Hi Jana, I'd like us to do a tripod camping stove. It's for people who cook for a group from the back of a van and are tired of kneeling over a burner. At the top setting the pan's base should be at least 1,150 mm off the ground, with at least 250 mm of adjustment below that. It has to stand level where the ground drops 200 mm from one foot to the next. It should take anything from a 110 mm pot to a 400 mm pan: up to 15 kg in the big pan, 8 kg in ordinary pots. With the big pan full, a 30 N shove at pan height mustn't tip it over. People will also want the burner on a table or on the ground, with pots up to 4 kg.

Gas comes from the usual 230 g screw-on canister: EN 417, 7/16-28 UNEF, 110 mm across, up to 3.5 bar. Its boss has a flat sealing face with a lip 5.7 mm across and 0.5 mm high, and only 4.3 mm of thread below that face. The canister must stay under 50 °C with the big pan on. I want at least 2.2 kW, a flame that turns down to a quarter for simmering, lighting without matches, and no blowing out in a breeze.

The folded legs go in the round bag we already stock, 600 mm long and 130 mm across inside; the rest travels in a cook box. Keep it all under 4.5 kg without the canister. Setting up takes no tools. Expect rain and hot fat. We'd sell about 3,000 a year, and it should cost us no more than €120 to make.

# The design

## What the brief fixes

The big pan is 147 N and ordinary pots are 78 N. I size the two load paths for 200 N and 100 N. The bag, the canister's heat and the sideways shove decide most of the layout.

| Choice | Options | Outcome |
|---|---|---|
| Canister | Under the burner | A 110 mm opening with a 25 mm leg on each side is 160 mm, too wide for the bag |
| | On the ground | Needs over a metre of hose to trip on |
| | **On a leg, with a short hose** | Well below the pan, and the burner can lift out |
| Leg | Two tubes | 1,150 mm of pan height with 79 mm of overlap packs to about 627 mm |
| | **Three tubes** | Packs to 568 mm |
| Splay | 15° | Tips at about 25 N |
| | **22°** | Tips at about 37 N |
| Spreading | Spreader links | Extra links and pivots on every leg |
| | **Stop in the hub** | Comes free with the casting |

## Standing up to a shove

At the lowest standing height the feet lie 385 mm from the centre, so the tipping line is 193 mm out. With the full pan everything weighs about 188 N: 188 × 193 / 986 = 37 N. Fully extended, the feet are 507 mm out and the answer is the same.

Each leg swings on a 10 mm pin until its outer face meets the sloping mouth of its pocket in the hub. Load presses it harder on that stop. Ground friction of tan 22° = 0.40 makes the leg a plain strut; on slipperier ground the hub has to take bending.

Disc springs press nylon bushes on the leg, so it stays where it is put, with no latch. For a lifted leg, fully out, 590 N a side does that only from a friction of about 0.25; wear and creep of the nylon have to be tested.

## Reaching height and finding level

The tubes are 35 × 25, 31 × 21 and 27 × 17 mm. The middle tube has two positions, packed and standing, so a snap button is enough. The lower one must stop anywhere, so a thumb screw with a low knurled head pushes it against the opposite wall.

One leg carries (200 + 41) / 3 / cos 22° = 87 N. Its foot lies 578 mm from the line between the other two, so a 30 N shove towards it adds 30 × 986 / 578 / cos 22° = 55 N. With friction of 0.2 on two faces the screw must push with 142 / 0.4 = 355 N, which takes about 0.43 Nm on M6. On the 24 mm head that is 18 N each from finger and thumb: still easy by hand.

The lower travel is 324 mm, or 300 mm of height. Upper and middle tubes have about 200 mm² of section: 3 × 200 × 1,017 mm is 1.65 kg in aluminium. In steel of the same section it is 4.8 kg, over the limit for the whole product.

## Two places for a pan

A wide pan rests on three arms whose tips lie on a 285 mm circle. Smaller pots stand on four folding supports on the burner, 5 mm lower.

The arms hook into slots in the hub's top plate, so load tightens them. At 67 N on a tip, the claws pull up with 67 × 95 / 26 ≈ 245 N per arm. The weakest section is the claw, 3.7 × 1.5 mm in each flange: 122 N × 3.5 mm / 3.4 mm³ ≈ 125 MPa, against about 205 MPa yield.

The stove's frame stands in upright slots in the arms. It can't slide or turn far, and it lifts straight out to stand on three swivelling feet.

## Flame and air

At 1.5 bar a 0.30 mm jet (0.071 mm²) passes about 0.77 g/s per mm². With a discharge factor of 0.9 that is 0.049 g/s; at 49.5 kJ/g it gives 2.4 kW.

The jet blows along a pipe under the bowl and draws fresh air there through four 5 mm holes. The mixture burns at 120 ports of 1.8 mm, with a gauze behind them against light-back. The bowl shields the burner; holes in its floor and wall feed the rest of the air. A piezo spark jumps 4 mm to the cap above three ignition ports.

## Valve and canister

The canister hangs valve up, so vapour leaves it, not liquid. Its lip stops on a 1.1 mm collar. The 2 mm O-ring then has 1.1 + 0.5 = 1.6 mm of room, a squeeze of 20%.

A 45° cone shuts the seat and a 5° needle meters. One turn lifts the needle 0.5 mm. At 30° the opening is π × 1.25 × 0.042 × tan 5° = 0.014 mm², a fifth of the jet's. Shutting on the needle alone would wedge it in the brass.

## Pieces and how they are made

The cost aim and 3,000 a year split the sheet parts: those needed 9,000 to 12,000 times repay a progressive die, single ones are laser-cut unless they must be drawn.

| Pieces | Material | Process | What it asks of the shape |
|---|---|---|---|
| Hub | Aluminium A380 | Die-cast, drilled, powder-coated | Draft, pockets without slides |
| Leg tubes | 6063-T6 | Extruded, drilled, milled, anodised | Even walls, 0.3 mm of play a side |
| Arms, posts, pot supports, stove feet, cheek plates | Stainless 304 | Progressive die | Inside radius of one thickness |
| Top plate, hanger, chain hook, brackets | Stainless 304 | Laser, brake | Flanges long enough for the brake |
| Frame, bowl, burner cap and base | Stainless 304 | Drawn, pierced | Generous radii |
| Valve body, centre pin, pipe, elbow, hose ends, gland nut, sleeve | Brass C360 | Turned or sawn, drilled | Stock drills, thread reliefs |
| Spindle, pivot pins, inserts | Stainless 303 | Turned | Chamfered ends |
| Mixing tube, hanger stud, ferrules | Stainless 304 | Turned; ferrules sawn from tube and crimped | Stock sizes |
| Valve handle | Stainless 301 spring wire | Bent | Inside radius of 3 mm |
| Shoulder rivets | Stainless 304 | Cold-headed | Head under twice the wire |
| Pads, bushes | PA6-GF30 | Injection-moulded | Draft on the pad, which serves both tubes |
| Feet | EPDM | Compression-moulded | Parted through the barbs |

Bought: screws, washers, plain rivets, springs, the valve's keeper pin, snap buttons, thumb screws, O-rings, jet, gauze, hose, igniter and electrode.

## Putting it together

1. Rivet the chain hook to the rear upper tube. Press the inserts into the middle tubes; fit lower tubes, pads, feet, thumb screws and buttons; slide each set into its upper tube and fit the stop screw.
2. Put bushes and legs in the hub, then pins, cheek plates, top plate, disc springs and screws.
3. Weld posts and electrode stand to the bowl; rivet on the frame from below, then weld on the igniter bracket, which would block it; rivet on feet and supports.
4. Braze pipe to elbow. Weld base to mixing tube, lay in the gauze and roll the cap on. Screw head and elbow together through the bowl's floor. Fit electrode and igniter.
5. Build the valve. Crimp the hose on the loose jet holder, fit the jet and screw the holder home. Then crimp the hose's valve end, with the valve held at its hanging angle, because the hose has no swivel. Weld the stud in the hanger and screw the hanger on. Test for leaks.

## Check against the brief

- **Pan at 1,150 mm or more:** met, 1,281 mm on the lower supports.
- **250 mm of adjustment:** met, 300 mm.
- **200 mm drop in the ground:** met, 300 mm; levelling uses up height range.
- **110 to 400 mm pans:** met; a centred 110 mm pot laps each support by about 10 mm.
- **15 kg:** met on ground that grips, for pans whose flat base is wide enough to rest on the arms. With no friction under the feet, small spots of the hub may yield; to be tested. The hub's leg stops must be enlarged until they bear that case, still within the 130 mm bag. Missed for dished pans and for bases under about 245 mm: they come down on the pot supports, sized for 10 kg, and the arms don't centre them. The pot supports, their rivets, posts and welds, and the bowl under them, must be resized for 200 N.
- **8 kg pots:** to be tested. A positive stop carries the load on each support, not its friction washers. One post has only about 3.9 mm of lap for its floor weld.
- **30 N shove:** met for the tripod with the pan centred, 37 N; missed with it more than about 45 mm off centre towards a side. Missed for the pan: it only rests on the tips, and with a friction of 0.2 it slides at 147 × 0.2 = 29 N. Longer arms with upright stops outside the 400 mm rim must hold it centred, flat or dished, with claws, and their slots in the top plate, resized for the reach and the shove; they take more room in the cook box.
- **4 kg on the ground:** missed for a pot off centre, otherwise to be tested. The foot strips see about 95 MPa; the thin bowl floor is the doubt. The tipping line is only about 50 mm from the centre, so pots must stand centred. Longer feet on a stiffer bowl floor must widen the stance until a 4 kg pot at the supports' edge stays up; reach and bending have to be worked out. The short hose also leaves the canister close beside the burner there, so its temperature has to be tested in that position too. A longer hose must let it stand clear, its slack clipped to the leg on the tripod.
- **Canister fit:** met on the given boss, 20% squeeze and just over three turns of thread. A 110 mm canister clears the leg by only 0.1 mm, less than the hanger's bend can vary; the hanger must be made longer, then tried with real ones.
- **3.5 bar:** the hose is rated for 20 bar. Seals and crimps are to be tested at 3.5 bar, and so is the flame, which wide open would then give about 4.3 kW.
- **Canister under 50 °C, flame in a breeze, lighting:** to be tested.
- **2.2 kW:** to be tested; 2.4 kW worked at 1.5 bar, less from a cold canister.
- **Quarter flame:** the valve meters finely enough; flame to be tested.
- **Bag:** met, 568 mm long and 122 mm across at the hub. Ring-headed thumb screws would stand out to 156 mm; the low knurled heads reach only 113 mm. The cook box's inside size has to be asked for before the rest can be checked.
- **4.5 kg:** estimated at 3.76 kg as drawn. The longer arms and the other changes may add 0.74 kg at most; to be weighed with them.
- **No tools:** met; snap buttons, thumb screws, hooked arms and the canister's keyhole all work by hand.
- **Rain and fat:** stainless, brass and coated aluminium, but the electrode's bush and nut are only zinc-plated steel; to be tested.
- **€120:** not costed; parts, tooling and assembly must be added up, changes included. The cast-in leg stop, the shared pad and laser-cut single parts serve it.

Nothing holds the stove down, so a hard press on the igniter can rock it when empty. Hand-released catches on the arms must hold its frame down. The canister must be unhooked before the stove is carried off.

The model that follows has none of these changes yet. Please don't release it before the longer arms, top plate, pot supports, bowl, hub, stove feet, hose, hanger and catches are done.

design.py (build123d, millimetres) builds the pieces and their assembly, and ends with product, the parts list, where each made piece names the folder of its shop programs. Its other words: bodies: what moves as one, the first standing still; joins: how the copies of a body hold; joints: a tree, each at 0 in the pose drawn; holds_by: the pair that keeps a setting, or hand, or load; loose: taken away before the rest moves; flexible: thin and springy; stops: copies that meet at the end of a range; springs: their two ends; cables: drawn only; order: each copy with the way it comes from, and how far; show: about six seconds of the product at work; set: formed after fitting; comes_out: pulls right out; along: threaded on before the wire is fixed; slings: cloth or cord fast to two bodies; in_place: wound, tied or threaded where it sits; carries: the load of its use; yearly: how many are made in a year; spec: the ratings, loads, sizes and flows of such a product; turn: leaves its place by turning. Part 1 of 3:

FILE: design.py
"""Tripod camping stove: three telescoping legs, three hooked arms, and a burner fed by a canister on one leg."""
from itertools import combinations
from math import cos, hypot, radians, sin, tan

from build123d import *


# Legs. In a leg's own frame the pivot is the origin, z runs up the leg and x points outward.
LEG_ANGLES = (210, 330, 90)  # left, right, rear
SPLAY, PIVOT_R = 22, 35.5
UPPER_X, UPPER_Y, UPPER_CORNER = 25, 35, 3
WALL, LOWER_WALL, PLAY = 1.7, 1.5, 0.3  # the play a side takes up both extrusions' scatter
THICK_WALL, RIB_W = 3, 12.2  # round the stop screw and the insert
MIDDLE_X, MIDDLE_Y, MIDDLE_CORNER = UPPER_X - 2 * (WALL + PLAY), UPPER_Y - 2 * (WALL + PLAY), 2.5
LOWER_X, LOWER_Y, LOWER_CORNER = MIDDLE_X - 2 * (WALL + PLAY), MIDDLE_Y - 2 * (WALL + PLAY), 2
GROOVE_W, GROOVE_ROOM = 13, 2.2  # passes rivets, stop screw and insert
LINE_Y, LINE_W, LINE_DEEP = 7, 1, 0.3  # two fine lines down the upper tube's inner face
UPPER_TOP, UPPER_END, MIDDLE_END = 9.5, -475, -928
MIDDLE_L, LOWER_L = 532, 408
BUTTON_D, BUTTON_OPEN, BUTTON_SHUT, BUTTON_STAND = 10, -441, -51, 7
LEAF_W, LEAF_T, LEAF_L = 10, 0.8, 42  # the button's V spring
MIDDLE_TRAVEL, LOWER_TRAVEL, OVERRUN = BUTTON_SHUT - BUTTON_OPEN, 324, 1
KEYHOLE_D, KEYHOLE_Z, KEYSLOT_W, KEYSLOT_Z = 10, -116, 6, -130
KEYSLOT_LIP = 0.3  # behind this the slot is undercut at 45 degrees for the hanger's stud
PAD_L, PAD_FLOOR, PAD_CHANNEL, PEG_D, PEG_PITCH, PAD_DRAFT = 20, 1, 5.4, 4, 10, 1
STOP_D, STOP_L, STOP_Y, STOP_Z = 3, 5, 3.8, -421
THUMB_D, THUMB_L, THUMB_Z, THUMB_HEAD_D, THUMB_HEAD_H = 6, 10, -898, 24, 5  # a low head, so that the folded legs go in the bag
INSERT_D, INSERT_TIGHT, INSERT_L, FLANGE_D, FLANGE_T = 9, 0.05, 5.7, 12, 1.8
FOOT_X, FOOT_Y, FOOT_H, FOOT_EDGE = 19, 29, 6.5, 1  # high at its middle; the sole lies flat on the ground
PRONG_Y, PRONG_L, PRONG_BARBS, PRONG_TIGHT = 4.8, 16, 3, 0.5
HOOK_W, HOOK_T, HOOK_Z, HOOK_FLAT, HOOK_L, HOOK_STAND, HOOK_ANGLE = 13, 1.5, -378, 51, 73, 10, 50
HOOK_RIVETS, HOOK_RIVET_D, HOOK_CORNER = (8, 24.5, 41), 2.5, 2

# Hub. Heights are measured from the top plate's upper face.
PLATE_T, HUB_H, PIVOT_DROP, HUB_R, HUB_Y, HUB_CORNER, HUB_NOOK = 3, 25, 17, 57.5, 46, 5, 2
HUB_DRAFT = 1  # wider at the bottom
BUSH_D, BUSH_FLANGE, BUSH_T, BUSH_PROUD, BUSH_PLAY = 13, 20, 1.2, 1.2, 0.2
CLAMP_Y = HUB_Y + 2 * BUSH_PROUD  # over the bushes, which the disc springs press on the leg
DISC_D, DISC_BORE, DISC_T, DISC_H = 12.5, 6.2, 0.7, 0.8  # 1.0 high when free; pressed to this it gives 590 N
POCKET_IN, POCKET_OUT, POCKET_Y, POCKET_CORNER, POCKET_DEEP, POCKET_FILLET = 19, 53.7, 39.5, 4.5, 21.5, 0.8
MOUTH_Y, MOUTH_CORNER, MOUTH_DRAFT, HUB_BORE, CORE_DRAFT = 36, 2, 5, 29, 2  # the wall is thickest round the mouth, under the pivot
PIN_D, PIN_L, PIN_HOLE, PIN_TAP, PIVOT_SCREW_D, PIVOT_SCREW_L = 10, 46, 10.1, 13, 6, 12
TOP_SCREW_R, TOP_SCREW_D, TOP_SCREW_L, PLATE_BORE, BOSS_T, LOBE_R, LOBE_W = 20.5, 4, 10, 24, 7, 18.5, 11
SLOT_IN, SLOT_OUT, SLOT_W = 24, 44.3, 2.2
CHEEK_T, CHEEK_H, CHEEK_OUT, CHEEK_MID, CHEEK_CORNER = 1.5, 21, 44, 11, 2.5
PIVOT_Z = (FOOT_H - MIDDLE_END) * cos(radians(SPLAY)) + PLAY * sin(radians(SPLAY))
HUB_TOP = PIVOT_Z + PIVOT_DROP

# Arms
ARM_T, ARM_W, ARM_DEEP, ARM_WEB, ARM_SLOPE, ARM_HEEL = 1.5, 30, 20, 125, 46, 54
ARM_NOSE, ARM_SHOULDER, ARM_KNEE, ARM_TOE = (142.5, 102), 96, 11, (22, 5)
CLAW_R, CLAW_DROP, CLAW_PLAY, TAB_DROP = 20, 7, 0.3, 2  # under the top plate
SEAT_W, SEAT_PLAY = 2.3, 0.6  # the frame's rim stands in a slot in each flange, so the stove can't turn or slide

# Stove
SHELL_T, DRAW_R = 0.8, 2.5
FRAME_SIDE, FRAME_END, FRAME_CORNER, FRAME_TOP, FRAME_H, FRAME_BORE = 65, 98, 7, 76.5, 14, 105
BOWL_D, BOWL_RIM, BOWL_FLOOR, BOWL_CORNER = 99, 111, 38.5, 3
BOWL_TOP, FLOOR_TOP = FRAME_TOP + SHELL_T, BOWL_FLOOR + SHELL_T
EAR_R, EAR_W, RIVET_D = 61, 12, 3
AIR_R, AIR_D, AIR_N, AIR_START = 21, 10, 9, 10  # in the bowl's floor
VENT_Z, VENT_D, VENT_N = 67.5, 8, 12  # in its wall, out of the wind behind the frame
SUPPORT_ANGLES, SUPPORT_T, POST_W = (45, 135, 225, 315), 1, 9
WAVE_T, WAVE_GAP, SUPPORT_TAIL_D = 0.5, 0.7, 2.2  # a rivet's shoulder sets the gap that a wave washer presses in
SUPPORT_W = POST_W + 2 * (WAVE_GAP + SUPPORT_T)
HINGE_R, HINGE_Z, KNUCKLE, POST_R, POST_TAB = 52, 90, 5, 37, 11
SUPPORT_IN, SUPPORT_OUT, SUPPORT_TOP, SUPPORT_LOW, SUPPORT_SLOPE = 42, 89, 97, 83.5, 12
TOOTH_PITCH, TOOTH_DEEP, TEETH, EYE_D, EYES = 6, 0.9, 6, 2, ((60, 92), (45.5, 91))
SKID_ANGLES, SKID_R, SKID_T, SKID_W, SKID_PAD_W, SKID_SWING = (270, 30, 150), 35, 2, 16, 26, 120
SKID_TAIL, SKID_FLAT, SKID_OUT, SKID_LOW, SKID_SLOPE = 13.5, 12, 46, 12, 48
SKID_RIVET_D, NIB_R, NIB_D, NIB_H = 4, 7.8, 3, 0.7  # the stop nib and its slot
CAP_D, CAP_T, CAP_TOP, CAP_CORNER = 50, 0.6, 80.5, 2
PORT_D, PORT_N, PORT_ROWS = 1.8, 40, (4.5, 7.2, 9.9)  # 305 mm2 of flame ports
PILOT_R, PILOT_PITCH, PILOT_N = 20.5, 3, 3  # ignition ports in the cap's top, under the spark
BASE_Z, BASE_H, CAP_STEP, CAP_LIP, GAUZE_T = 60, 8, 1.2, 2.8, 0.4
MIXER_D, MIXER_BORE, MIXER_MOUTH, MIXER_SPIGOT_D, MIXER_SPIGOT, MIXER_FOOT_D, MIXER_FOOT, MIXER_PILOT = 15, 8, 11, 13, 1.5, 30, 4, 2.8
ELBOW_X, ELBOW_Y, ELBOW_H, ELBOW_BORE, ELBOW_DEEP, SOCKET_D, SOCKET_DEEP = 18, 30, 14, 10, 9.5, 8, 7
BURNER_SCREW_R, BURNER_SCREW_D, BURNER_SCREW_L, LOCK_WASHER_T = 10.5, 4, 20, 0.9
PIPE_D, PIPE_Z, PIPE_NECK, PIPE_L, PIPE_HEAD_D = 9, 31.5, 21, 40, 12
THROAT_D, PIPE_SPIGOT, PIPE_TAP, CHAMBER_DEEP, INTAKE_D, INTAKE_Z = 6.5, 4, 8, 16, 5, 27.5
HOLDER_AF, HOLDER_HEX, HOLDER_THREAD, HOLDER_PITCH, HOLDER_SPIGOT = 12, 4, 10, 1, 6.5
JET_D, JET_TAP, JET_DRILL, JET_BORE = 5, 5.5, 8, 0.3
HOSE_D, HOSE_BORE, BARB_D, BARB_L, BARBS, FERRULE_D, FERRULE_WALL, FERRULE_SEAT = 6.5, 4, 4.8, 14, 3, 8, 0.4, 2
CRIMP_DEEP, CRIMP_W, CRIMP_ZS = 0.4, 1.4, (6, 13)  # rings over the first and last barb
FERRULE_L = FERRULE_SEAT + BARB_L
HOSE_WAY = ((-84, 0, 27.5), (-107, 0, 3), (-122, 0, -29), (-134, 0, -70), (-138, -4, -104), (-135, -15, -124))  # no bend under R 24
IGNITER_ANGLE, IGNITER_Z, IGNITER_R, IGNITER_D, IGNITER_L, IGNITER_TRAVEL = 167, 32, 87, 9, 28, 5
OUTPUT_D, OUTPUT_L, BOOT_D, BOOT_L = 2.4, 6, 5, 12  # the igniter's live pin and its boot
BRACKET_T, BRACKET_W, BRACKET_Z, BRACKET_UP, BRACKET_END, BRACKET_CORNER = 1.5, 15, 43, 14, 24, 4
SPARK_ANGLE, SPARK_R, SPARK_Z, SPARK_ROD, SPARK_UP = 72, 34, 87, 4, 26
SPARK_GAP, SPARK_DOWN, SPARK_WIRE, SPARK_PLUG, SPARK_PLUG_L = 4, 19, 1.2, 2.4, 9
SPARK_D, SPARK_THREAD_PITCH, SPARK_THREAD, SPARK_HEX, SPARK_HEX_H, SPARK_NUT_H = 6, 0.75, 10, 10, 4, 3
SPARK_HOLE, SPARK_WINDOW = 6.3, 16  # the window in the bowl passes lead and socket spanner
STAND_W, STAND_H, STAND_LEG, STAND_TOE, STAND_CORNER = 12, 17, 10, 21, 3  # the electrode's stand

# Canister, hanger and valve. The valve's frame has z on the canister's axis and x along the spindle.
CAN_D, CAN_H, CAN_SIDE, CAN_COLLAR, CAN_X, VALVE_Z, VALVE_TURN, HANDLE_TURN = 108, 81.5, 56, 33, 67.6, -148, 55, 18
HANGER_T, HANGER_W, HANGER_TOP, HANGER_EYE, HANGER_CORNER = 1.5, 22, -121, 30, 5
STUD_D, STUD_NECK, STUD_HEAD, STUD_L, STUD_SHANK = 5.8, 0.4, 7.6, 1.5, 4  # its head stays within the tube's wall
HANGER_SCREW_R, HANGER_SCREW_D, HANGER_SCREW_L, HANGER_TAP = 11.5, 3, 6, 6
VALVE_D, VALVE_H, SPIGOT_D, SPIGOT_L = 32, 13, 16, 9  # the spigot ends short of the run-out of the canister's thread
CAN_THREAD, CAN_PITCH, CAN_DRILL = 11.11, 0.907, 10.2  # 7/16-28 UNEF for EN 417 canisters
CAN_LIP_D, CAN_LIP, CAN_THREAD_L, CAN_SHANK = 5.7, 0.5, 4.3, 10.7  # EN 417 boss: a lip above its sealing face, a short thread, then a plain shank
CAN_SEAL_Z, RECESS_D, RECESS_W = -3.4, 11.5, 2.65  # an undercut holds the O-ring 7.5 x 2 and takes the tap's lead
PROBE_COLLAR_D, PROBE_COLLAR = 6.6, 1.1  # the canister's lip stops on it with the O-ring squeezed by 20%
PROBE_D, PROBE_L, PROBE_POINT, PROBE_BORE, PROBE_PORT, PROBE_SEAT, PROBE_FIT, PROBE_SHANK = 3.1, 3.8, 0.6, 1, 1.4, 2.5, 2.52, 4
BOSS_Z = CAN_SEAL_Z - PROBE_COLLAR
SPINDLE_Z, PORT_FACE, SEAT_X, SEAT_D, STEM_BORE, LEAD_IN, LEAD_ANGLE = 7, 15, -3, 1.2, 6, 0.3, 30
NEEDLE_ANGLE, NEEDLE_D, NEEDLE_L, POINT_D, POINT_L = 5, 1.25, 1.1, 0.6, 0.4  # the taper meters, and sizes the drilled seat when first shut
CONE_ANGLE = 45  # behind the taper: it seals on the seat's edge and is the stop
GLAND_D, GLAND_PITCH, GLAND_L, GLAND_TAP, GLAND_DEEP, GLAND_AF, GLAND_HEX = 8, 0.75, 5.8, 7, 8.2, 10, 3.5
SPINDLE_D, SPINDLE_PITCH, LIFT, STEM_D, STEM_END, HANDLE_X = 5, 0.5, 1.5, 4.2, 26, 23
LAND_IN, LAND_OUT, NECK_D, NECK_L, SPINDLE_THREAD_END = 1.2, 5.9, 3.5, 4.15, 16
KEEPER_D, KEEPER_L, KEEPER_Y, KEEPER_DEEP = 1.5, 10, 2.6, 11  # a pin beside the spindle's neck ends its travel
SEAL_XS, SEAL_W, SEAL_ROOT = (2.35, 4.25), 1.3, 4.4  # grooves for O-rings 4.2 x 1
OUTLET_D, OUTLET_PITCH, OUTLET_TAP, OUTLET_DEEP, OUTLET_SEAL = 5, 0.8, 8.2, 9.5, (7, 0.8)  # seat for an O-ring 5 x 1
TAIL_AF, TAIL_HEX, TAIL_L, TAIL_BORE = 8, 3, 7, 2
HANDLE_WIRE, HANDLE_HOLE, HANDLE_L, HANDLE_W, HANDLE_NECK, HANDLE_BEND = 2, 2.05, 32, 46, 13.5, 4
SLEEVE_D, SLEEVE_L = 10, 6  # on the stem, round the handle's ends

EDGE = 0.5  # chamfer on turned pieces
UP = (Align.CENTER, Align.CENTER, Align.MIN)
DOWN = (Align.CENTER, Align.CENTER, Align.MAX)


def rounded(corners):
    """A face from corners (x, y) or (x, y, radius)."""
    points, arcs = [Vector(c[:2]) for c in corners], []
    for k, (p, c) in enumerate(zip(points, corners)):
        back, on = [(points[n % len(points)] - p).normalized() for n in (k - 1, k + 1)]
        cut = c[2] / tan(radians(back.get_angle(on)) / 2) if len(c) > 2 else 0
        arcs.append((p + back * cut, p + on * cut, -back))
    with BuildSketch(mode=Mode.PRIVATE) as face:
        with BuildLine():
            for (start, end, heading), following in zip(arcs, arcs[1:] + arcs[:1]):
                if start != end:
                    TangentArc(start, end, tangent=heading)
                if end != following[0]:
                    Line(end, following[0])
        make_face()
    return face.sketch


def mirrored(half):
    """The corners at +y, followed by their images at -y."""
    return half + [(x, -y, *r) for x, y, *r in reversed(half)]


def turned(profile):
    """A solid about z from corners (radius, z) or (radius, z, fillet)."""
    with BuildPart(mode=Mode.PRIVATE) as solid:
        with BuildSketch(Plane.XZ):
            add(rounded(profile))
        revolve(axis=Axis.Z)
    return solid.part


def strip(way, t, width):
    """A bent strip along corners (x, z) of its middle plane, with an inside radius of one thickness."""
    with BuildPart(mode=Mode.PRIVATE) as solid:
        with BuildLine(Plane.XZ) as path:
            FilletPolyline(*way, radius=1.5 * t)
        start, second = [Vector(x, 0, z) for x, z in way[:2]]
        with BuildSketch(Plane(start, x_dir=(0, 1, 0), z_dir=second - start)):
            Rectangle(width, t)
        sweep(path=path.wire())
    return solid.part


def channel(side, width, t):
    """A U channel with its web on z = 0. The flange's corners (x, z) start and end on the bend, at the web's two ends."""
    with BuildPart(mode=Mode.PRIVATE) as solid:
        with BuildSketch(Plane.YZ.offset(side[0][0])):
            add(rounded([(-width / 2, 2 * t), (-width / 2, 0, 2 * t), (width / 2, 0, 2 * t), (width / 2, 2 * t)]))
            add(rounded([(t - width / 2, 2 * t), (t - width / 2, t, t), (width / 2 - t, t, t), (width / 2 - t, 2 * t)]), mode=Mode.SUBTRACT)
        extrude(amount=side[-1][0] - side[0][0])
        with BuildSketch(Plane.XZ.offset(width / 2 - t), Plane.XZ.offset(-width / 2)):
            add(rounded(side))
        extrude(amount=t)
    return solid.part


def along(origin, slope, corners):
    """Corners (radius, height) as seen from a web that starts at origin and rises at slope."""
    c, s = cos(radians(slope)), sin(radians(slope))
    return [((r - origin[0]) * c + (h - origin[1]) * s, (h - origin[1]) * c - (r - origin[0]) * s, *k) for r, h, *k in corners]


def drilled(d, depth):
    """A blind hole with the drill's point, down from z = 0."""
    return turned([(0, 0), (d / 2, 0), (d / 2, -depth), (0, -depth - 0.3 * d)])


def hexagon(af, height):
    with BuildPart(mode=Mode.PRIVATE) as solid:
        with BuildSketch():
            RegularPolygon(af / 2, 6, major_radius=False)
        extrude(amount=height)
    return solid.part


# ---------------------------------------------------------------- legs

def ring(x, y, corner, inner=(), outer=(), less=0):
    """Corners at +y of an outline or bore. Grooves at -x and +x are (width, depth); the face at +x stands back by less."""
    def face(a, groove):
        return ([(a - groove[1], groove[0] / 2, 0.5), (a, groove[0] / 2, 0.5)] if groove else []) + [(a, y / 2, corner)]
    return face(x / 2 - less, outer) + [(-u, v, r) for u, v, r in reversed(face(x / 2, inner))]


RIB_H, LOWER_GROOVE_W = THICK_WALL - WALL, GROOVE_W + 2 * (WALL + PLAY)
GROOVE_DEEP = GROOVE_ROOM + RIB_H
MIDDLE_FLOOR, LOWER_FLOOR = GROOVE_DEEP - MIDDLE_X / 2, LOWER_X / 2 - GROOVE_DEEP
CELL_X = LOWER_FLOOR - LOWER_WALL
FINE_LINE = [(-UPPER_X / 2, LINE_Y + LINE_W / 2), (LINE_DEEP - UPPER_X / 2, LINE_Y), (-UPPER_X / 2, LINE_Y - LINE_W / 2)]
UPPER_SECTION = [mirrored(ring(UPPER_X, UPPER_Y, UPPER_CORNER) + FINE_LINE),
                 mirrored(ring(UPPER_X - 2 * WALL, UPPER_Y - 2 * WALL, UPPER_CORNER - WALL, (RIB_W, RIB_H)))]
MIDDLE_SECTION = [mirrored(ring(MIDDLE_X, MIDDLE_Y, MIDDLE_CORNER, (GROOVE_W, GROOVE_DEEP))),
                  mirrored(ring(MIDDLE_X - 2 * WALL, MIDDLE_Y - 2 * WALL, MIDDLE_CORNER - WALL, (GROOVE_W + 2 * WALL, GROOVE_DEEP), less=RIB_H))]
# A web between the lower tube's two cells carries the thumb screw's push
CELL = ring(LOWER_X - 2 * LOWER_WALL, LOWER_Y - 2 * LOWER_WALL, LOWER_CORNER - LOWER_WALL, (LOWER_GROOVE_W + 2 * LOWER_WALL, GROOVE_DEEP),
            (GROOVE_W + 2 * LOWER_WALL, GROOVE_ROOM), RIB_H) + [(k * CELL_X, LOWER_WALL / 2, 0.5) for k in (-1, 1)]
LOWER_SECTION = [mirrored(ring(LOWER_X, LOWER_Y, LOWER_CORNER, (LOWER_GROOVE_W, GROOVE_DEEP), (GROOVE_W, GROOVE_ROOM), RIB_H)), CELL, mirrored(CELL)[len(CELL):]]
MIDDLE_PAD_Z = STOP_Z + STOP_D / 2 + OVERRUN + PAD_L / 2
LOWER_PAD_Z = THUMB_Z + FLANGE_D / 2 + LOWER_TRAVEL + PAD_L / 2

# Holes through one wall: diameter, place on the face, the way in, and the wall
BREAK_THROUGH = 0.4
UPPER_HOLES = [(BUTTON_D + 0.5, (0, UPPER_Y / 2, z), (0, -1, 0), WALL) for z in (BUTTON_OPEN, BUTTON_SHUT)]
STOP_HOLE = (STOP_D, (-UPPER_X / 2, STOP_Y, STOP_Z), (1, 0, 0), THICK_WALL)
HOOK_HOLES = [(HOOK_RIVET_D + 0.1, (-UPPER_X / 2, 0, HOOK_Z + z), (1, 0, 0), THICK_WALL) for z in HOOK_RIVETS]
MIDDLE_HOLES = [(BUTTON_D + 0.3, (0, MIDDLE_Y / 2, BUTTON_OPEN - MIDDLE_END), (0, -1, 0), WALL),
                *[(PEG_D, (MIDDLE_FLOOR, 0, MIDDLE_PAD_Z - MIDDLE_END + k * PEG_PITCH / 2), (1, 0, 0), WALL) for k in (-1, 1)]]
INSERT_HOLE = (INSERT_D, (MIDDLE_X / 2, 0, THUMB_Z - MIDDLE_END), (-1, 0, 0), THICK_WALL)
LOWER_HOLES = [(PEG_D, (LOWER_FLOOR, 0, LOWER_PAD_Z - MIDDLE_END + k * PEG_PITCH / 2), (-1, 0, 0), LOWER_WALL) for k in (-1, 1)]

def tube(section, start, length, holes):
    outline, *bores = section
    with BuildPart(mode=Mode.PRIVATE) as solid:
        with BuildSketch(Plane.XY.offset(start)):
            add(rounded(outline))
            add([rounded(bore) for bore in bores], mode=Mode.SUBTRACT)
        extrude(amount=length)
        for d, at, way, wall in holes:
            with Locations(Plane(at, z_dir=-Vector(way))):
                add(drilled(d, wall + BREAK_THROUGH), mode=Mode.SUBTRACT)
    return solid.part

def make_upper_tube(more_holes=()):
    with BuildPart() as part:
        add(tube(UPPER_SECTION, UPPER_END, UPPER_TOP - UPPER_END, [*UPPER_HOLES, STOP_HOLE, *more_holes]))
        Cylinder(PIN_HOLE / 2, UPPER_Y, rotation=(90, 0, 0), mode=Mode.SUBTRACT)
        with BuildSketch(Plane.YZ.offset(UPPER_X / 2)):  # keyhole for the canister hanger
            with Locations((0, KEYHOLE_Z)):
                Circle(KEYHOLE_D / 2)
            with Locations((0, (KEYHOLE_Z + KEYSLOT_Z) / 2)):
                SlotCenterToCenter(KEYHOLE_Z - KEYSLOT_Z, KEYSLOT_W, rotation=90)
        extrude(amount=-WALL, mode=Mode.SUBTRACT)
        with BuildSketch(Plane.YZ.offset(UPPER_X / 2 - WALL)):  # its undercut
            with Locations((0, (KEYHOLE_Z + KEYSLOT_Z) / 2)):
                SlotCenterToCenter(KEYHOLE_Z - KEYSLOT_Z, KEYSLOT_W + 2 * (WALL - KEYSLOT_LIP), rotation=90)
        extrude(amount=WALL - KEYSLOT_LIP, taper=45, mode=Mode.SUBTRACT)
    return part.part


def make_rear_tube():
    return make_upper_tube(HOOK_HOLES)


def make_middle_tube():
    return tube(MIDDLE_SECTION, 0, MIDDLE_L, [*MIDDLE_HOLES, INSERT_HOLE])


def make_lower_tube():
    return tube(LOWER_SECTION, 0, LOWER_L, LOWER_HOLES)


def make_guide_pad():
    # Lies in a tube's groove: its two rails guide, its end is the pull-out stop
    with BuildPart() as pad:
        with BuildSketch():
            RectangleRounded(PAD_L, GROOVE_W - 1, 0.5)
        extrude(amount=GROOVE_ROOM + PLAY / 2, taper=PAD_DRAFT)
        with BuildSketch(Plane.YZ):
            with Locations((0, PAD_FLOOR + GROOVE_ROOM / 2)):
                RectangleRounded(PAD_CHANNEL, GROOVE_ROOM, 0.3)
        extrude(amount=PAD_L, both=True, mode=Mode.SUBTRACT)
        with BuildSketch():
            with GridLocations(PEG_PITCH, 0, 2, 1):
                Circle(PEG_D / 2 - 0.05)
        extrude(amount=-LOWER_WALL, taper=PAD_DRAFT)
    return pad.part


def make_foot():
    # A barbed prong grips in each cell of the lower tube
    root, crest, step = CELL_X - 0.1, CELL_X + PRONG_TIGHT, PRONG_L / (PRONG_BARBS + 1)
    teeth = [c for k in range(1, PRONG_BARBS + 1) for c in ((root, k * step), (crest, k * step), (crest, k * step + 1))]
    with BuildPart() as foot:
        with BuildSketch():
            RectangleRounded(FOOT_X, FOOT_Y, LOWER_CORNER)
        extrude(amount=-2 * FOOT_H)
        sole = Plane(Pos(0, 0, -FOOT_H) * Rot(0, SPLAY, 0))
        split(bisect_by=sole)
        fillet(foot.faces().filter_by(sole).edges(), FOOT_EDGE)
        with GridLocations(0, 2 * PRONG_Y, 1, 2):
            add(turned([(0, 0), (root, 0), *teeth, (root - EDGE, PRONG_L), (0, PRONG_L)]))
    return foot.part


BARREL_R = (INSERT_D + INSERT_TIGHT) / 2
INSERT_BARREL = [(BARREL_R - EDGE, INSERT_L), (BARREL_R, INSERT_L - EDGE), (BARREL_R, 0), (FLANGE_D / 2, 0)]


def make_insert():
    """M6 flange nut with a knurled barrel, pressed through the middle tube's wall from inside."""
    return turned([(THUMB_D / 2, INSERT_L), *INSERT_BARREL, (FLANGE_D / 2, -FLANGE_T), (THUMB_D / 2, -FLANGE_T)])


HOOK_RISE = HOOK_STAND / tan(radians(HOOK_ANGLE))
HOOK_WAY = [(0, HOOK_T / 2), (HOOK_FLAT, HOOK_T / 2), (HOOK_FLAT + HOOK_RISE, HOOK_T / 2 + HOOK_STAND), (HOOK_L, HOOK_T / 2 + HOOK_STAND)]


def make_chain_hook():
    with BuildPart() as hook:
        add(strip(HOOK_WAY, HOOK_T, HOOK_W))
        ends = hook.edges().filter_by(Axis.Z).group_by(Axis.X)
        fillet(ends[0] + ends[-1], HOOK_CORNER)
        with Locations(*[(x, 0) for x in HOOK_RIVETS]):
            Hole(HOOK_RIVET_D / 2 + 0.05)
    return hook.part


# ---------------------------------------------------------------- hub and arms

def hub_outline():
    with BuildSketch(mode=Mode.PRIVATE) as outline:
        with PolarLocations(HUB_R / 2, 3):
            Rectangle(HUB_R, HUB_Y)
        corners = outline.vertices().sort_by_distance((0, 0, 0))
        fillet(corners[3:], HUB_CORNER)
        fillet(outline.vertices().sort_by_distance((0, 0, 0))[:3], HUB_NOOK)
    return outline.sketch


def hub_outside():
    return extrude(hub_outline(), -HUB_H, taper=-HUB_DRAFT, mode=Mode.PRIVATE)


def leg_pocket():
    with BuildPart(mode=Mode.PRIVATE) as room:
        with BuildSketch():
            with Locations(((POCKET_IN + POCKET_OUT) / 2, 0)):
                RectangleRounded(POCKET_OUT - POCKET_IN, POCKET_Y, POCKET_CORNER)
        extrude(amount=-POCKET_DEEP, taper=CORE_DRAFT)
        fillet(room.edges().group_by(Axis.Z)[0], POCKET_FILLET)
    return room.part


def pocket_mouth():
    """The opening in the pocket's floor: its inner edge stops the folded leg, its sloping outer face the splayed one."""
    with BuildPart(mode=Mode.PRIVATE) as room:
        for depth in (POCKET_DEEP, HUB_H):
            draft = (depth - POCKET_DEEP) * tan(radians(MOUTH_DRAFT))
            inner = PIVOT_R - UPPER_X / 2 - draft
            outer = PIVOT_R + UPPER_X / 2 / cos(radians(SPLAY)) + (depth + PLATE_T - PIVOT_DROP) * tan(radians(SPLAY))
            with BuildSketch(Plane.XY.offset(-depth)):
                with Locations(((inner + outer) / 2, 0)):
                    RectangleRounded(outer - inner, MOUTH_Y + 2 * draft, MOUTH_CORNER)
        loft(ruled=True)
    return room.part


def hub_bore():
    # The central core, with a lobe under each screw boss
    with BuildPart(mode=Mode.PRIVATE) as bore:
        Cone(HUB_BORE / 2 + HUB_H * tan(radians(CORE_DRAFT)), HUB_BORE / 2, HUB_H, align=DOWN)
        with BuildSketch(Plane.XY.offset(-HUB_H)):
            with PolarLocations(0.75 * LOBE_R, 3, 60):
                SlotCenterToCenter(LOBE_R / 2, LOBE_W)
        extrude(amount=HUB_H - BOSS_T, taper=CORE_DRAFT)
    return bore.part


def make_hub():
    with BuildPart() as hub:
        add(hub_outside())
        with PolarLocations(0, 3):
            add([leg_pocket(), pocket_mouth()], mode=Mode.SUBTRACT)
        add(hub_bore(), mode=Mode.SUBTRACT)
        with Locations((0, 0, PLATE_T - PIVOT_DROP)), PolarLocations(PIVOT_R, 3):
            Cylinder(BUSH_D / 2, CLAMP_Y, rotation=(90, 0, 0), mode=Mode.SUBTRACT)
        with PolarLocations(TOP_SCREW_R, 3, 60):
            Cylinder(TOP_SCREW_D / 2, BOSS_T, align=DOWN, mode=Mode.SUBTRACT)
    return hub.part


def make_top_plate():
    with BuildPart() as plate:
        with BuildSketch():
            add(hub_outline())
            Circle(PLATE_BORE / 2, mode=Mode.SUBTRACT)
            with PolarLocations(TOP_SCREW_R, 3, 60):
                Circle(TOP_SCREW_D / 2 + 0.25, mode=Mode.SUBTRACT)
            with PolarLocations((SLOT_IN + SLOT_OUT) / 2, 3), GridLocations(0, ARM_W - ARM_T, 1, 2):
                Rectangle(SLOT_OUT - SLOT_IN, SLOT_W, mode=Mode.SUBTRACT)
        extrude(amount=PLATE_T)
    return plate.part


def on_cheek(r):
    """The point of the cheek plate's middle plane that lies r out along a leg."""
    y = (CLAMP_Y + CHEEK_T) / 2
    return r * sin(radians(60)) - y * cos(radians(60)), r * cos(radians(60)) + y * sin(radians(60))


CHEEK_KINK = (CHEEK_MID + (CLAMP_Y + CHEEK_T) / 4) / sin(radians(60))
CHEEK_WAY = [(-x, z) for x, z in map(on_cheek, (CHEEK_OUT, CHEEK_KINK))] + [on_cheek(CHEEK_KINK), on_cheek(CHEEK_OUT)]


def make_cheek_plate():
    """Spans the nook between two legs and bears on their bushes."""
    with BuildPart() as cheek:
        add(strip(CHEEK_WAY, CHEEK_T, CHEEK_H))
        corners = cheek.edges().filter_by(GeomType.LINE).filter_by(lambda e: abs(e.length - CHEEK_T) < 0.01).sort_by(Axis.Z)
        fillet(corners[-4:], CHEEK_CORNER)
        x, z = on_cheek(PIVOT_R)
        with Locations(*[Pos(k * x, 0, z) * Rot(0, -k * 30, 0) for k in (-1, 1)]):
            Cylinder(PIVOT_SCREW_D / 2 + 0.3, 2 * CHEEK_T, mode=Mode.SUBTRACT)
    return cheek.part


def make_friction_bush():
    # Slides in the hub's wall and rubs on the leg; its flange lies between the pocket's floor and the top plate, so it can't turn
    with BuildPart() as bush:
        with BuildSketch():
            with Locations((0, PIVOT_DROP - PLATE_T - POCKET_DEEP / 2)):
                RectangleRounded(BUSH_FLANGE, POCKET_DEEP - 2 * EDGE, 2)
        extrude(amount=BUSH_T)
        Cylinder((BUSH_D - BUSH_PLAY) / 2, (CLAMP_Y - UPPER_Y) / 2, align=UP)
        Hole(PIN_HOLE / 2)
    return bush.part


def make_pivot_pin():
    with BuildPart() as pin:
        Cylinder(PIN_D / 2, PIN_L)
        chamfer(pin.edges().filter_by(GeomType.CIRCLE), EDGE)
        with Locations(Pos(0, 0, PIN_L / 2), Rot(180, 0, 0) * Pos(0, 0, PIN_L / 2)):
            Cylinder(PIVOT_SCREW_D / 2, PIN_TAP, align=DOWN, mode=Mode.SUBTRACT)
            add(drilled(PIVOT_SCREW_D - 1, PIN_TAP + 3), mode=Mode.SUBTRACT)
    return pin.part


def arm_edge(h, deep=ARM_DEEP):
    """The radius at which a line, deep off the arm's web, is h high."""
    return ARM_HEEL + h / tan(radians(ARM_SLOPE)) - deep / sin(radians(ARM_SLOPE))


LEDGE, SEAT_R = FRAME_TOP - FRAME_H - 0.05, FRAME_END + SEAT_PLAY  # the frame's trimmed rim rests here
SEAT_LIPS = [(r, (r - arm_edge(0)) * tan(radians(ARM_SLOPE)), 1.5) for r in (SEAT_R - SEAT_W, SEAT_R)]
ARM_SIDE = [(0, 2 * ARM_T), (0, 3 * ARM_T, 1)] + along((ARM_HEEL, 0), ARM_SLOPE, [
    (arm_edge(0, 3 * ARM_T), 0, 1), (SLOT_OUT - 0.6, 0, 0.75), (SLOT_OUT - 0.6, -TAB_DROP, 0.75),  # heel and locking tab
    (SLOT_IN + 3, -CLAW_DROP, 3), (CLAW_R, -CLAW_DROP, 2), (CLAW_R, -PLATE_T - CLAW_PLAY, 0.75),  # claw
    (SLOT_IN + 0.3, -PLATE_T - CLAW_PLAY, 0.75), (SLOT_IN + 0.3, 0, 0.75), (*ARM_TOE, 1.5), (arm_edge(ARM_KNEE), ARM_KNEE, 8),
    SEAT_LIPS[0], (SEAT_R - SEAT_W, LEDGE, 0.6), (SEAT_R, LEDGE, 0.6), SEAT_LIPS[1],  # seat for the stove
    (arm_edge(ARM_SHOULDER), ARM_SHOULDER, 5), (*ARM_NOSE, 2),
]) + [(ARM_WEB + 9, 3 * ARM_T, 1.5), (ARM_WEB, 3 * ARM_T, 1), (ARM_WEB, 2 * ARM_T)]


def make_arm():
    return channel(ARM_SIDE, ARM_W, ARM_T)


# ---------------------------------------------------------------- stove

def frame_plan(inset=0):
    """A triangle with its corners cut off, which point at the arms."""
    with BuildSketch(mode=Mode.PRIVATE) as plan:
        RegularPolygon(FRAME_SIDE - inset, 3, major_radius=False)
        RegularPolygon(FRAME_END - inset, 3, major_radius=False, rotation=60, mode=Mode.INTERSECT)
        fillet(plan.vertices(), FRAME_CORNER - inset)
    return plan.sketch


def frame_form(inset, depth):
    with BuildPart(mode=Mode.PRIVATE) as form:
        with BuildSketch(Plane.XY.offset(-inset)):
            add(frame_plan(inset))
        extrude(amount=inset - depth)
        fillet(form.edges().group_by(Axis.Z)[-1], DRAW_R + SHELL_T - inset)
    return form.part


def polar(r, angle):
    return r * cos(radians(angle)), r * sin(radians(angle))


FRAME_HOLES = [(FRAME_BORE, (0, 0))] + [(RIVET_D + 0.1, polar(EAR_R, a)) for a in (0, 120, 240)]


def make_frame():
    with BuildPart() as frame:
        add(frame_form(0, FRAME_H))
        add(frame_form(SHELL_T, FRAME_H), mode=Mode.SUBTRACT)
        for d, at in FRAME_HOLES:
            with Locations(at):
                Hole(d / 2)
    return frame.part


BOWL_H, BOWL_REACH = BOWL_TOP - BOWL_FLOOR, EAR_R + EAR_W / 2
BOWL_OUTSIDE = [(0, 0), (BOWL_D / 2, 0, BOWL_CORNER + SHELL_T), (BOWL_D / 2, BOWL_H - SHELL_T, DRAW_R)]
BOWL_INSIDE = [(BOWL_D / 2 - SHELL_T, BOWL_H, DRAW_R + SHELL_T), (BOWL_D / 2 - SHELL_T, SHELL_T, BOWL_CORNER), (0, SHELL_T)]
BURNER_SCREWS = [(0, k * BURNER_SCREW_R) for k in (1, -1)]
BOWL_HOLES = [(ELBOW_BORE, (0, 0)), *[(BURNER_SCREW_D + 0.5, at) for at in BURNER_SCREWS], (SPARK_WINDOW, polar(SPARK_R, SPARK_ANGLE)),
              *[(AIR_D, polar(AIR_R, AIR_START + 360 * k / AIR_N)) for k in range(AIR_N)],
              *[(RIVET_D + 0.1, polar(SKID_R, a)) for a in SKID_ANGLES]]
EAR_HOLES = [(RIVET_D + 0.1, polar(EAR_R, a)) for a in LEG_ANGLES]


def nib_slots():
    with BuildSketch(mode=Mode.PRIVATE) as slots:
        with PolarLocations(SKID_R, 3, SKID_ANGLES[0]):
            SlotArc(Edge.make_circle(NIB_R, start_angle=180 - SKID_SWING, end_angle=180), NIB_D + 0.1)
    return slots.sketch


def make_bowl():
    with BuildPart() as bowl:
        add(turned(BOWL_OUTSIDE + [(BOWL_REACH + 1, BOWL_H - SHELL_T), (BOWL_REACH + 1, BOWL_H)] + BOWL_INSIDE))
        with BuildSketch() as rim:
            Circle(BOWL_RIM / 2)
            with PolarLocations(EAR_R / 2, 3, LEG_ANGLES[0]):
                SlotCenterToCenter(EAR_R, EAR_W)
            fillet(rim.vertices().filter_by(lambda v: abs(hypot(v.X, v.Y) - BOWL_RIM / 2) < 0.01 and abs(v.Y) > 1), 3)
        extrude(amount=BOWL_H, mode=Mode.INTERSECT)
        for d, at in BOWL_HOLES + EAR_HOLES:
            with Locations(at):
                Hole(d / 2)
        with Locations((0, 0, VENT_Z - BOWL_FLOOR)), PolarLocations(BOWL_D / 2, VENT_N):
            Cylinder(VENT_D / 2, 4 * SHELL_T, rotation=(0, 90, 0), mode=Mode.SUBTRACT)
        add(nib_slots())
        extrude(amount=SHELL_T, mode=Mode.SUBTRACT)
    return bowl.part


# The post's web stands upright, facing the burner: its corners are (height, distance out from the web).
POST_BEND = 2 * SUPPORT_T
POST_SIDE = [(h - FLOOR_TOP, r - POST_R, *k) for r, h, *k in [
    (POST_R + POST_BEND, FLOOR_TOP + 5), (POST_R + 6, FLOOR_TOP + 5, 2), (BOWL_D / 2 - 1.1, BOWL_TOP - 14, 5), (BOWL_D / 2 - 1.1, BOWL_TOP, 1),
    (HINGE_R + KNUCKLE, BOWL_TOP, 0.5), (HINGE_R + KNUCKLE, HINGE_Z + KNUCKLE, KNUCKLE), (HINGE_R - 3, HINGE_Z + KNUCKLE, 4),
    (POST_R + 4, HINGE_Z, 2), (POST_R + POST_BEND, HINGE_Z)]]
POST_EYE = (HINGE_Z - FLOOR_TOP, HINGE_R - POST_R)
POST_WAY = [(POST_SIDE[0][0], SUPPORT_T / 2), (SUPPORT_T / 2, SUPPORT_T / 2), (SUPPORT_T / 2, -POST_TAB)]


def make_post():
    with BuildPart() as post:
        add(channel(POST_SIDE, POST_W, SUPPORT_T))
        add(strip(POST_WAY, SUPPORT_T, POST_W - 2 * POST_BEND))
        fillet(post.edges().filter_by(Axis.X).group_by(Axis.Z)[0], 1)
        with Locations((POST_EYE[0], 0, POST_EYE[1])):
            Cylinder(RIVET_D / 2 + 0.05, POST_W, rotation=(90, 0, 0), mode=Mode.SUBTRACT)
    return post.part


# The support's web butts against the post's edges when it is folded out.
SUPPORT_ROOT = (HINGE_R + KNUCKLE + SUPPORT_T * sin(radians(SUPPORT_SLOPE)), SUPPORT_LOW)
SUPPORT_WEB = 27
TOOTH_XS = [SUPPORT_OUT - 4 - k * TOOTH_PITCH for k in reversed(range(TEETH))]
SUPPORT_SIDE = [(0, 2 * SUPPORT_T), (0, 3 * SUPPORT_T, 0.5), (-7, 3 * SUPPORT_T, 4)] + along(SUPPORT_ROOT, SUPPORT_SLOPE, [
    (SUPPORT_IN, SUPPORT_LOW + 4, 2), (SUPPORT_IN, SUPPORT_TOP, 3),
    *[c for x in TOOTH_XS for c in ((x - 3.4, SUPPORT_TOP, 0.6), (x - 1.7, SUPPORT_TOP - TOOTH_DEEP, 0.6), (x, SUPPORT_TOP, 0.6))],
    (SUPPORT_OUT, SUPPORT_TOP, 1.5),
]) + [(SUPPORT_WEB + 5.5, 3 * SUPPORT_T, 1), (SUPPORT_WEB, 3 * SUPPORT_T, 0.5), (SUPPORT_WEB, 2 * SUPPORT_T)]
SUPPORT_HOLES = {k: along(SUPPORT_ROOT, SUPPORT_SLOPE, [(HINGE_R, HINGE_Z, d + 0.1), *[(*at, EYE_D) for at in EYES]])
                 for k, d in ((1, RIVET_D), (-1, SUPPORT_TAIL_D))}  # in the flanges at +y and -y
SUPPORT_FOLD = 184  # its tip then lies on the burner cap


def make_pot_support():
    with BuildPart() as support:
        add(channel(SUPPORT_SIDE, SUPPORT_W, SUPPORT_T))
        for k, holes in SUPPORT_HOLES.items():
            for x, z, d in holes:
                with Locations((x, k * SUPPORT_W / 2, z)):
                    Cylinder(d / 2, 4 * SUPPORT_T, rotation=(90, 0, 0), mode=Mode.SUBTRACT)
    return support.part


SKID_DROP = BOWL_FLOOR - SKID_LOW - SKID_T
SKID_ANKLE = SKID_FLAT + SKID_DROP / tan(radians(SKID_SLOPE))
SKID_WAY = [(-SKID_TAIL, -SKID_T / 2), (SKID_FLAT, -SKID_T / 2), (SKID_ANKLE, -SKID_T / 2 - SKID_DROP), (SKID_OUT, -SKID_T / 2 - SKID_DROP)]
SKID_PLAN = [(-SKID_TAIL, SKID_W / 2, 7.5), (SKID_ANKLE + 2.5, SKID_W / 2, 1), (SKID_ANKLE + 2.5, SKID_PAD_W / 2, 2), (SKID_OUT, SKID_PAD_W / 2, 4)]

def make_stove_foot():
    with BuildPart() as foot:
        add(strip(SKID_WAY, SKID_T, SKID_PAD_W))
        with BuildSketch():
            add(rounded(mirrored(SKID_PLAN)))
            Circle(SKID_RIVET_D / 2 + 0.05, mode=Mode.SUBTRACT)
        extrude(amount=-BOWL_FLOOR, mode=Mode.INTERSECT)
        with Locations((-NIB_R, 0, 0)):  # half-sheared nib
            Cylinder(NIB_D / 2, NIB_H, align=UP)
        with Locations((-NIB_R, 0, -SKID_T)):
            Cylinder(NIB_D / 2, NIB_H, align=UP, mode=Mode.SUBTRACT)
    return foot.part


# Shoulder rivets: shoulder's diameter and length, tail's diameter, and the sheet that the tail is set on
SUPPORT_RIVET = RIVET_D, SUPPORT_W - SUPPORT_T, SUPPORT_TAIL_D, SUPPORT_T
FOOT_RIVET = SKID_RIVET_D, SKID_T + WAVE_GAP, RIVET_D, SHELL_T


def rivet_stem(d, shoulder, tail):
    """Corners from the head, which stands on z = 0, down to the root of the tail."""
    return [(0, 0.4 * d), (0.9 * d, 0.4 * d, d / 4), (0.9 * d, 0, 0.2), (d / 2, 0), (d / 2, -shoulder), (tail / 2, -shoulder)]


def shoulder_rivet(d, shoulder, tail, sheet):
    z = -shoulder - sheet
    return turned([*rivet_stem(d, shoulder, tail), (tail / 2, z), (0.8 * tail, z), (0.8 * tail, z - 0.4 * tail, 0.3 * tail), (0, z - 0.4 * tail)])


def make_support_rivet():
    return shoulder_rivet(*SUPPORT_RIVET)


def make_foot_rivet():
    return shoulder_rivet(*FOOT_RIVET)


# The burner's cups are drawn mouth up: corners of their outsides and insides from the axis to the foot of the wall
CAP_R, CAP_H = CAP_D / 2, CAP_TOP - BASE_Z
CUP_OUTSIDE, CUP_INSIDE = [(0, 0), (CAP_R, 0, CAP_CORNER + CAP_T)], [(0, CAP_T), (CAP_R - CAP_T, CAP_T, CAP_CORNER)]
CAP_SEAT = CAP_H - BASE_H  # the base's rim lies in this step
CAP_OUTSIDE = CUP_OUTSIDE + [(CAP_R, CAP_SEAT - CAP_STEP - 0.15, 1.2), (CAP_R + CAP_T, CAP_SEAT - 0.15, 1.8)]
CAP_INSIDE = CUP_INSIDE + [(CAP_R - CAP_T, CAP_SEAT - CAP_STEP, 1.8), (CAP_R, CAP_SEAT, 1.2)]
PORTS = [(360 * (k + row / 2) / PORT_N, z) for row, z in enumerate(PORT_ROWS) for k in range(PORT_N)]
PILOTS = [(PILOT_R, (k - (PILOT_N - 1) / 2) * PILOT_PITCH) for k in range(PILOT_N)]


def ported_cap(rim):
    with BuildPart(mode=Mode.PRIVATE) as cap:
        add(turned(CAP_OUTSIDE + rim + CAP_INSIDE[::-1]))
        with Locations(*[Rot(0, 0, a) * Pos(CAP_R, 0, z) * Rot(0, 90, 0) for a, z in PORTS]):
            Cylinder(PORT_D / 2, 4 * CAP_T, mode=Mode.SUBTRACT)
        with Locations(*PILOTS):
            Hole(PORT_D / 2)
    return cap.part


def make_burner_cap():
    # Fitted mouth down; its lip is rolled under the base, so it stays on when hot
    lip, corner = CAP_R - CAP_LIP, CAP_CORNER + CAP_T
    return ported_cap([(CAP_R + CAP_T, CAP_H + CAP_T, corner + CAP_T), (lip, CAP_H + CAP_T), (lip, CAP_H), (CAP_R, CAP_H, corner)])


def make_burner_base():
    with BuildPart() as base:
        add(turned(CUP_OUTSIDE + [(CAP_R, BASE_H), (CAP_R - CAP_T, BASE_H)] + CUP_INSIDE[::-1]))
        Hole(MIXER_SPIGOT_D / 2 + 0.05)
    return base.part


def male_end(d, pitch, z, length, relief):
    """Corners of a threaded spigot that rises from a shoulder at z: relief, thread and chamfer."""
    root, r = d / 2 - 0.7 * pitch, d / 2
    return [(root, z), (root, z + relief), (r, z + relief), (r, z + length - 0.7 * pitch), (root, z + length)]


MIXER_L, RELIEF, PILOT_FIT = BASE_Z - FLOOR_TOP, 1.5, (ELBOW_BORE - 0.1) / 2
MIXER_OUTSIDE = [(MIXER_SPIGOT_D / 2, MIXER_L + MIXER_SPIGOT), (MIXER_SPIGOT_D / 2, MIXER_L), (MIXER_D / 2, MIXER_L),
                 (MIXER_D / 2, MIXER_FOOT + EDGE), (MIXER_D / 2 + EDGE, MIXER_FOOT), (MIXER_FOOT_D / 2, MIXER_FOOT)]
MIXER_UNDERSIDE = [(PILOT_FIT, -MIXER_PILOT), (PILOT_FIT, 0), (MIXER_FOOT_D / 2, 0)]
DIFFUSER = [(MIXER_MOUTH / 2, MIXER_L + MIXER_SPIGOT), (MIXER_BORE / 2, MIXER_FOOT)]


def make_mixing_tube():
    # Welded into the burner base. Its pilot centres it in bowl and elbow, and two screws from below hold its foot
    with BuildPart() as mixer:
        add(turned([*MIXER_UNDERSIDE, *MIXER_OUTSIDE[::-1], *DIFFUSER, (MIXER_BORE / 2, -MIXER_PILOT)]))
        with Locations(*BURNER_SCREWS):
            Cylinder(BURNER_SCREW_D / 2, MIXER_FOOT, align=UP, mode=Mode.SUBTRACT)
    return mixer.part


def make_elbow():
    with BuildPart() as elbow:
        Box(ELBOW_X, ELBOW_Y, ELBOW_H, align=DOWN)
        add(drilled(ELBOW_BORE, ELBOW_DEEP), mode=Mode.SUBTRACT)
        with Locations(Pos(-ELBOW_X / 2, 0, PIPE_Z - BOWL_FLOOR) * Rot(0, -90, 0)):  # brazing socket
            add(drilled(SOCKET_D, SOCKET_DEEP), mode=Mode.SUBTRACT)
        with Locations(*BURNER_SCREWS):
            Hole(BURNER_SCREW_D / 2 + 0.25)
    return elbow.part


PIPE_OUTSIDE = [(SOCKET_D / 2 - 0.05, -PIPE_SPIGOT), (SOCKET_D / 2 - 0.05, 0), (PIPE_D / 2, 0), (PIPE_D / 2, PIPE_NECK), (PIPE_HEAD_D / 2, PIPE_NECK + 1.5)]


def make_inlet_pipe():
    """The injector: the jet blows along it, and draws its air from under the bowl."""
    with BuildPart() as pipe:
        add(turned([(0, -PIPE_SPIGOT), *PIPE_OUTSIDE, (PIPE_HEAD_D / 2, PIPE_L), (0, PIPE_L)]))
        Hole(THROAT_D / 2)
        with Locations((0, 0, PIPE_L)):
            add(drilled(HOLDER_THREAD - HOLDER_PITCH, CHAMBER_DEEP), mode=Mode.SUBTRACT)
            Cylinder(HOLDER_THREAD / 2, PIPE_TAP, align=DOWN, mode=Mode.SUBTRACT)
        with Locations((0, 0, INTAKE_Z)), PolarLocations(0, 2, 45, 180):
            Cylinder(INTAKE_D / 2, PIPE_HEAD_D, rotation=(90, 0, 0), mode=Mode.SUBTRACT)
    return pipe.part


def barbs(z):
    """Corners of a tail for 4 mm hose that rises from a shoulder at z; the ferrule is crimped on its collar too."""
    collar, root, crest, start, step = FERRULE_D / 2 - FERRULE_WALL - CRIMP_DEEP, HOSE_BORE / 2, BARB_D / 2, z + FERRULE_SEAT, BARB_L / (BARBS + 1)
    teeth = [c for k in range(1, BARBS + 1) for c in ((root, start + k * step), (crest, start + k * step + crest - root))]
    return [(collar, z), (collar, start), (root, start), *teeth, (root, z + FERRULE_L)]


def hose_end(af, height, screw):
    """A hexagon with a threaded spigot below it and barbs above."""
    with BuildPart(mode=Mode.PRIVATE) as end:
        add(hexagon(af, height))
        add(turned([(0, screw[-1][1]), *screw[::-1], *barbs(height), (0, height + FERRULE_L)]))
        Hole(TAIL_BORE / 2)
    return end.part


HOLDER_SCREW = [(r, -z) for r, z in male_end(HOLDER_THREAD, HOLDER_PITCH, 0, HOLDER_SPIGOT, RELIEF)]


def make_jet_holder():
    """The hose's end at the stove; it unscrews with the jet for cleaning."""
    with BuildPart() as holder:
        add(hose_end(HOLDER_AF, HOLDER_HEX, HOLDER_SCREW))
        with Locations(Pos(0, 0, -HOLDER_SPIGOT) * Rot(180, 0, 0)):
            Cylinder(JET_D / 2, JET_TAP, align=DOWN, mode=Mode.SUBTRACT)
            add(drilled(JET_D - 0.8, JET_DRILL), mode=Mode.SUBTRACT)
    return holder.part


def make_ferrule():
    """As crimped: down on the tail's collar, and in two rings on the hose."""
    r, low, half = FERRULE_D / 2, FERRULE_D / 2 - CRIMP_DEEP, CRIMP_W / 2
    rings = [c for z in CRIMP_ZS for c in ((r, z - half - EDGE), (low, z - half), (low, z + half), (r, z + half + EDGE))]
    outside = [(low, 0), (low, CRIMP_W), (r, CRIMP_W + EDGE), *rings, (r, FERRULE_L)]
    return turned(outside + [(x - FERRULE_WALL, z) for x, z in reversed(outside)])


BRACKET_X = IGNITER_R - BOWL_D / 2 - BRACKET_T / 2
BRACKET_WAY = [(BRACKET_T / 2, BRACKET_Z + BRACKET_UP), (BRACKET_T / 2, BRACKET_Z), (BRACKET_X, BRACKET_Z), (BRACKET_X, BRACKET_END)]


def make_igniter_bracket():
    with BuildPart() as bracket:
        add(strip(BRACKET_WAY, BRACKET_T, BRACKET_W))
        ends = bracket.edges().filter_by(Axis.X).group_by(Axis.Z)
        fillet(ends[0] + ends[-1], BRACKET_CORNER)
        with Locations((BRACKET_X, 0, IGNITER_Z)):
            Cylinder(IGNITER_D / 2 + 0.1, 2 * BRACKET_T, rotation=(0, 90, 0), mode=Mode.SUBTRACT)
    return bracket.part


STAND_WAY = [(-STAND_W / 2 - 1, STAND_H - BRACKET_T / 2), (STAND_LEG, STAND_H - BRACKET_T / 2), (STAND_LEG, BRACKET_T / 2), (STAND_TOE, BRACKET_T / 2)]


def make_electrode_stand():
    with BuildPart() as stand:
        add(strip(STAND_WAY, BRACKET_T, STAND_W))
        ends = stand.edges().filter_by(Axis.Z).group_by(Axis.X)
        fillet(ends[0] + ends[-1], STAND_CORNER)
        Hole(SPARK_HOLE / 2)
    return stand.part


# ---------------------------------------------------------------- valve and hanger

KEEPER = (LAND_OUT + LIFT + KEEPER_D / 2, KEEPER_Y, VALVE_H)
HANGER_SCREWS = [(0, k * HANGER_SCREW_R) for k in (1, -1)]
VALVE_UNDERSIDE = [(SPIGOT_D / 2 - EDGE, -SPIGOT_L), (SPIGOT_D / 2, EDGE - SPIGOT_L), (SPIGOT_D / 2, 0), (VALVE_D / 2 - EDGE, 0), (VALVE_D / 2, EDGE)]
VALVE_PROFILE = [(PROBE_SEAT / 2, SPINDLE_Z), (PROBE_SEAT / 2, CAN_SEAL_Z), (RECESS_D / 2, CAN_SEAL_Z), (RECESS_D / 2, CAN_SEAL_Z - RECESS_W), (CAN_THREAD / 2, CAN_SEAL_Z - RECESS_W),
                 (CAN_THREAD / 2, -SPIGOT_L), *VALVE_UNDERSIDE, (VALVE_D / 2, VALVE_H - EDGE), (VALVE_D / 2 - EDGE, VALVE_H), (0, VALVE_H), (0, SPINDLE_Z)]
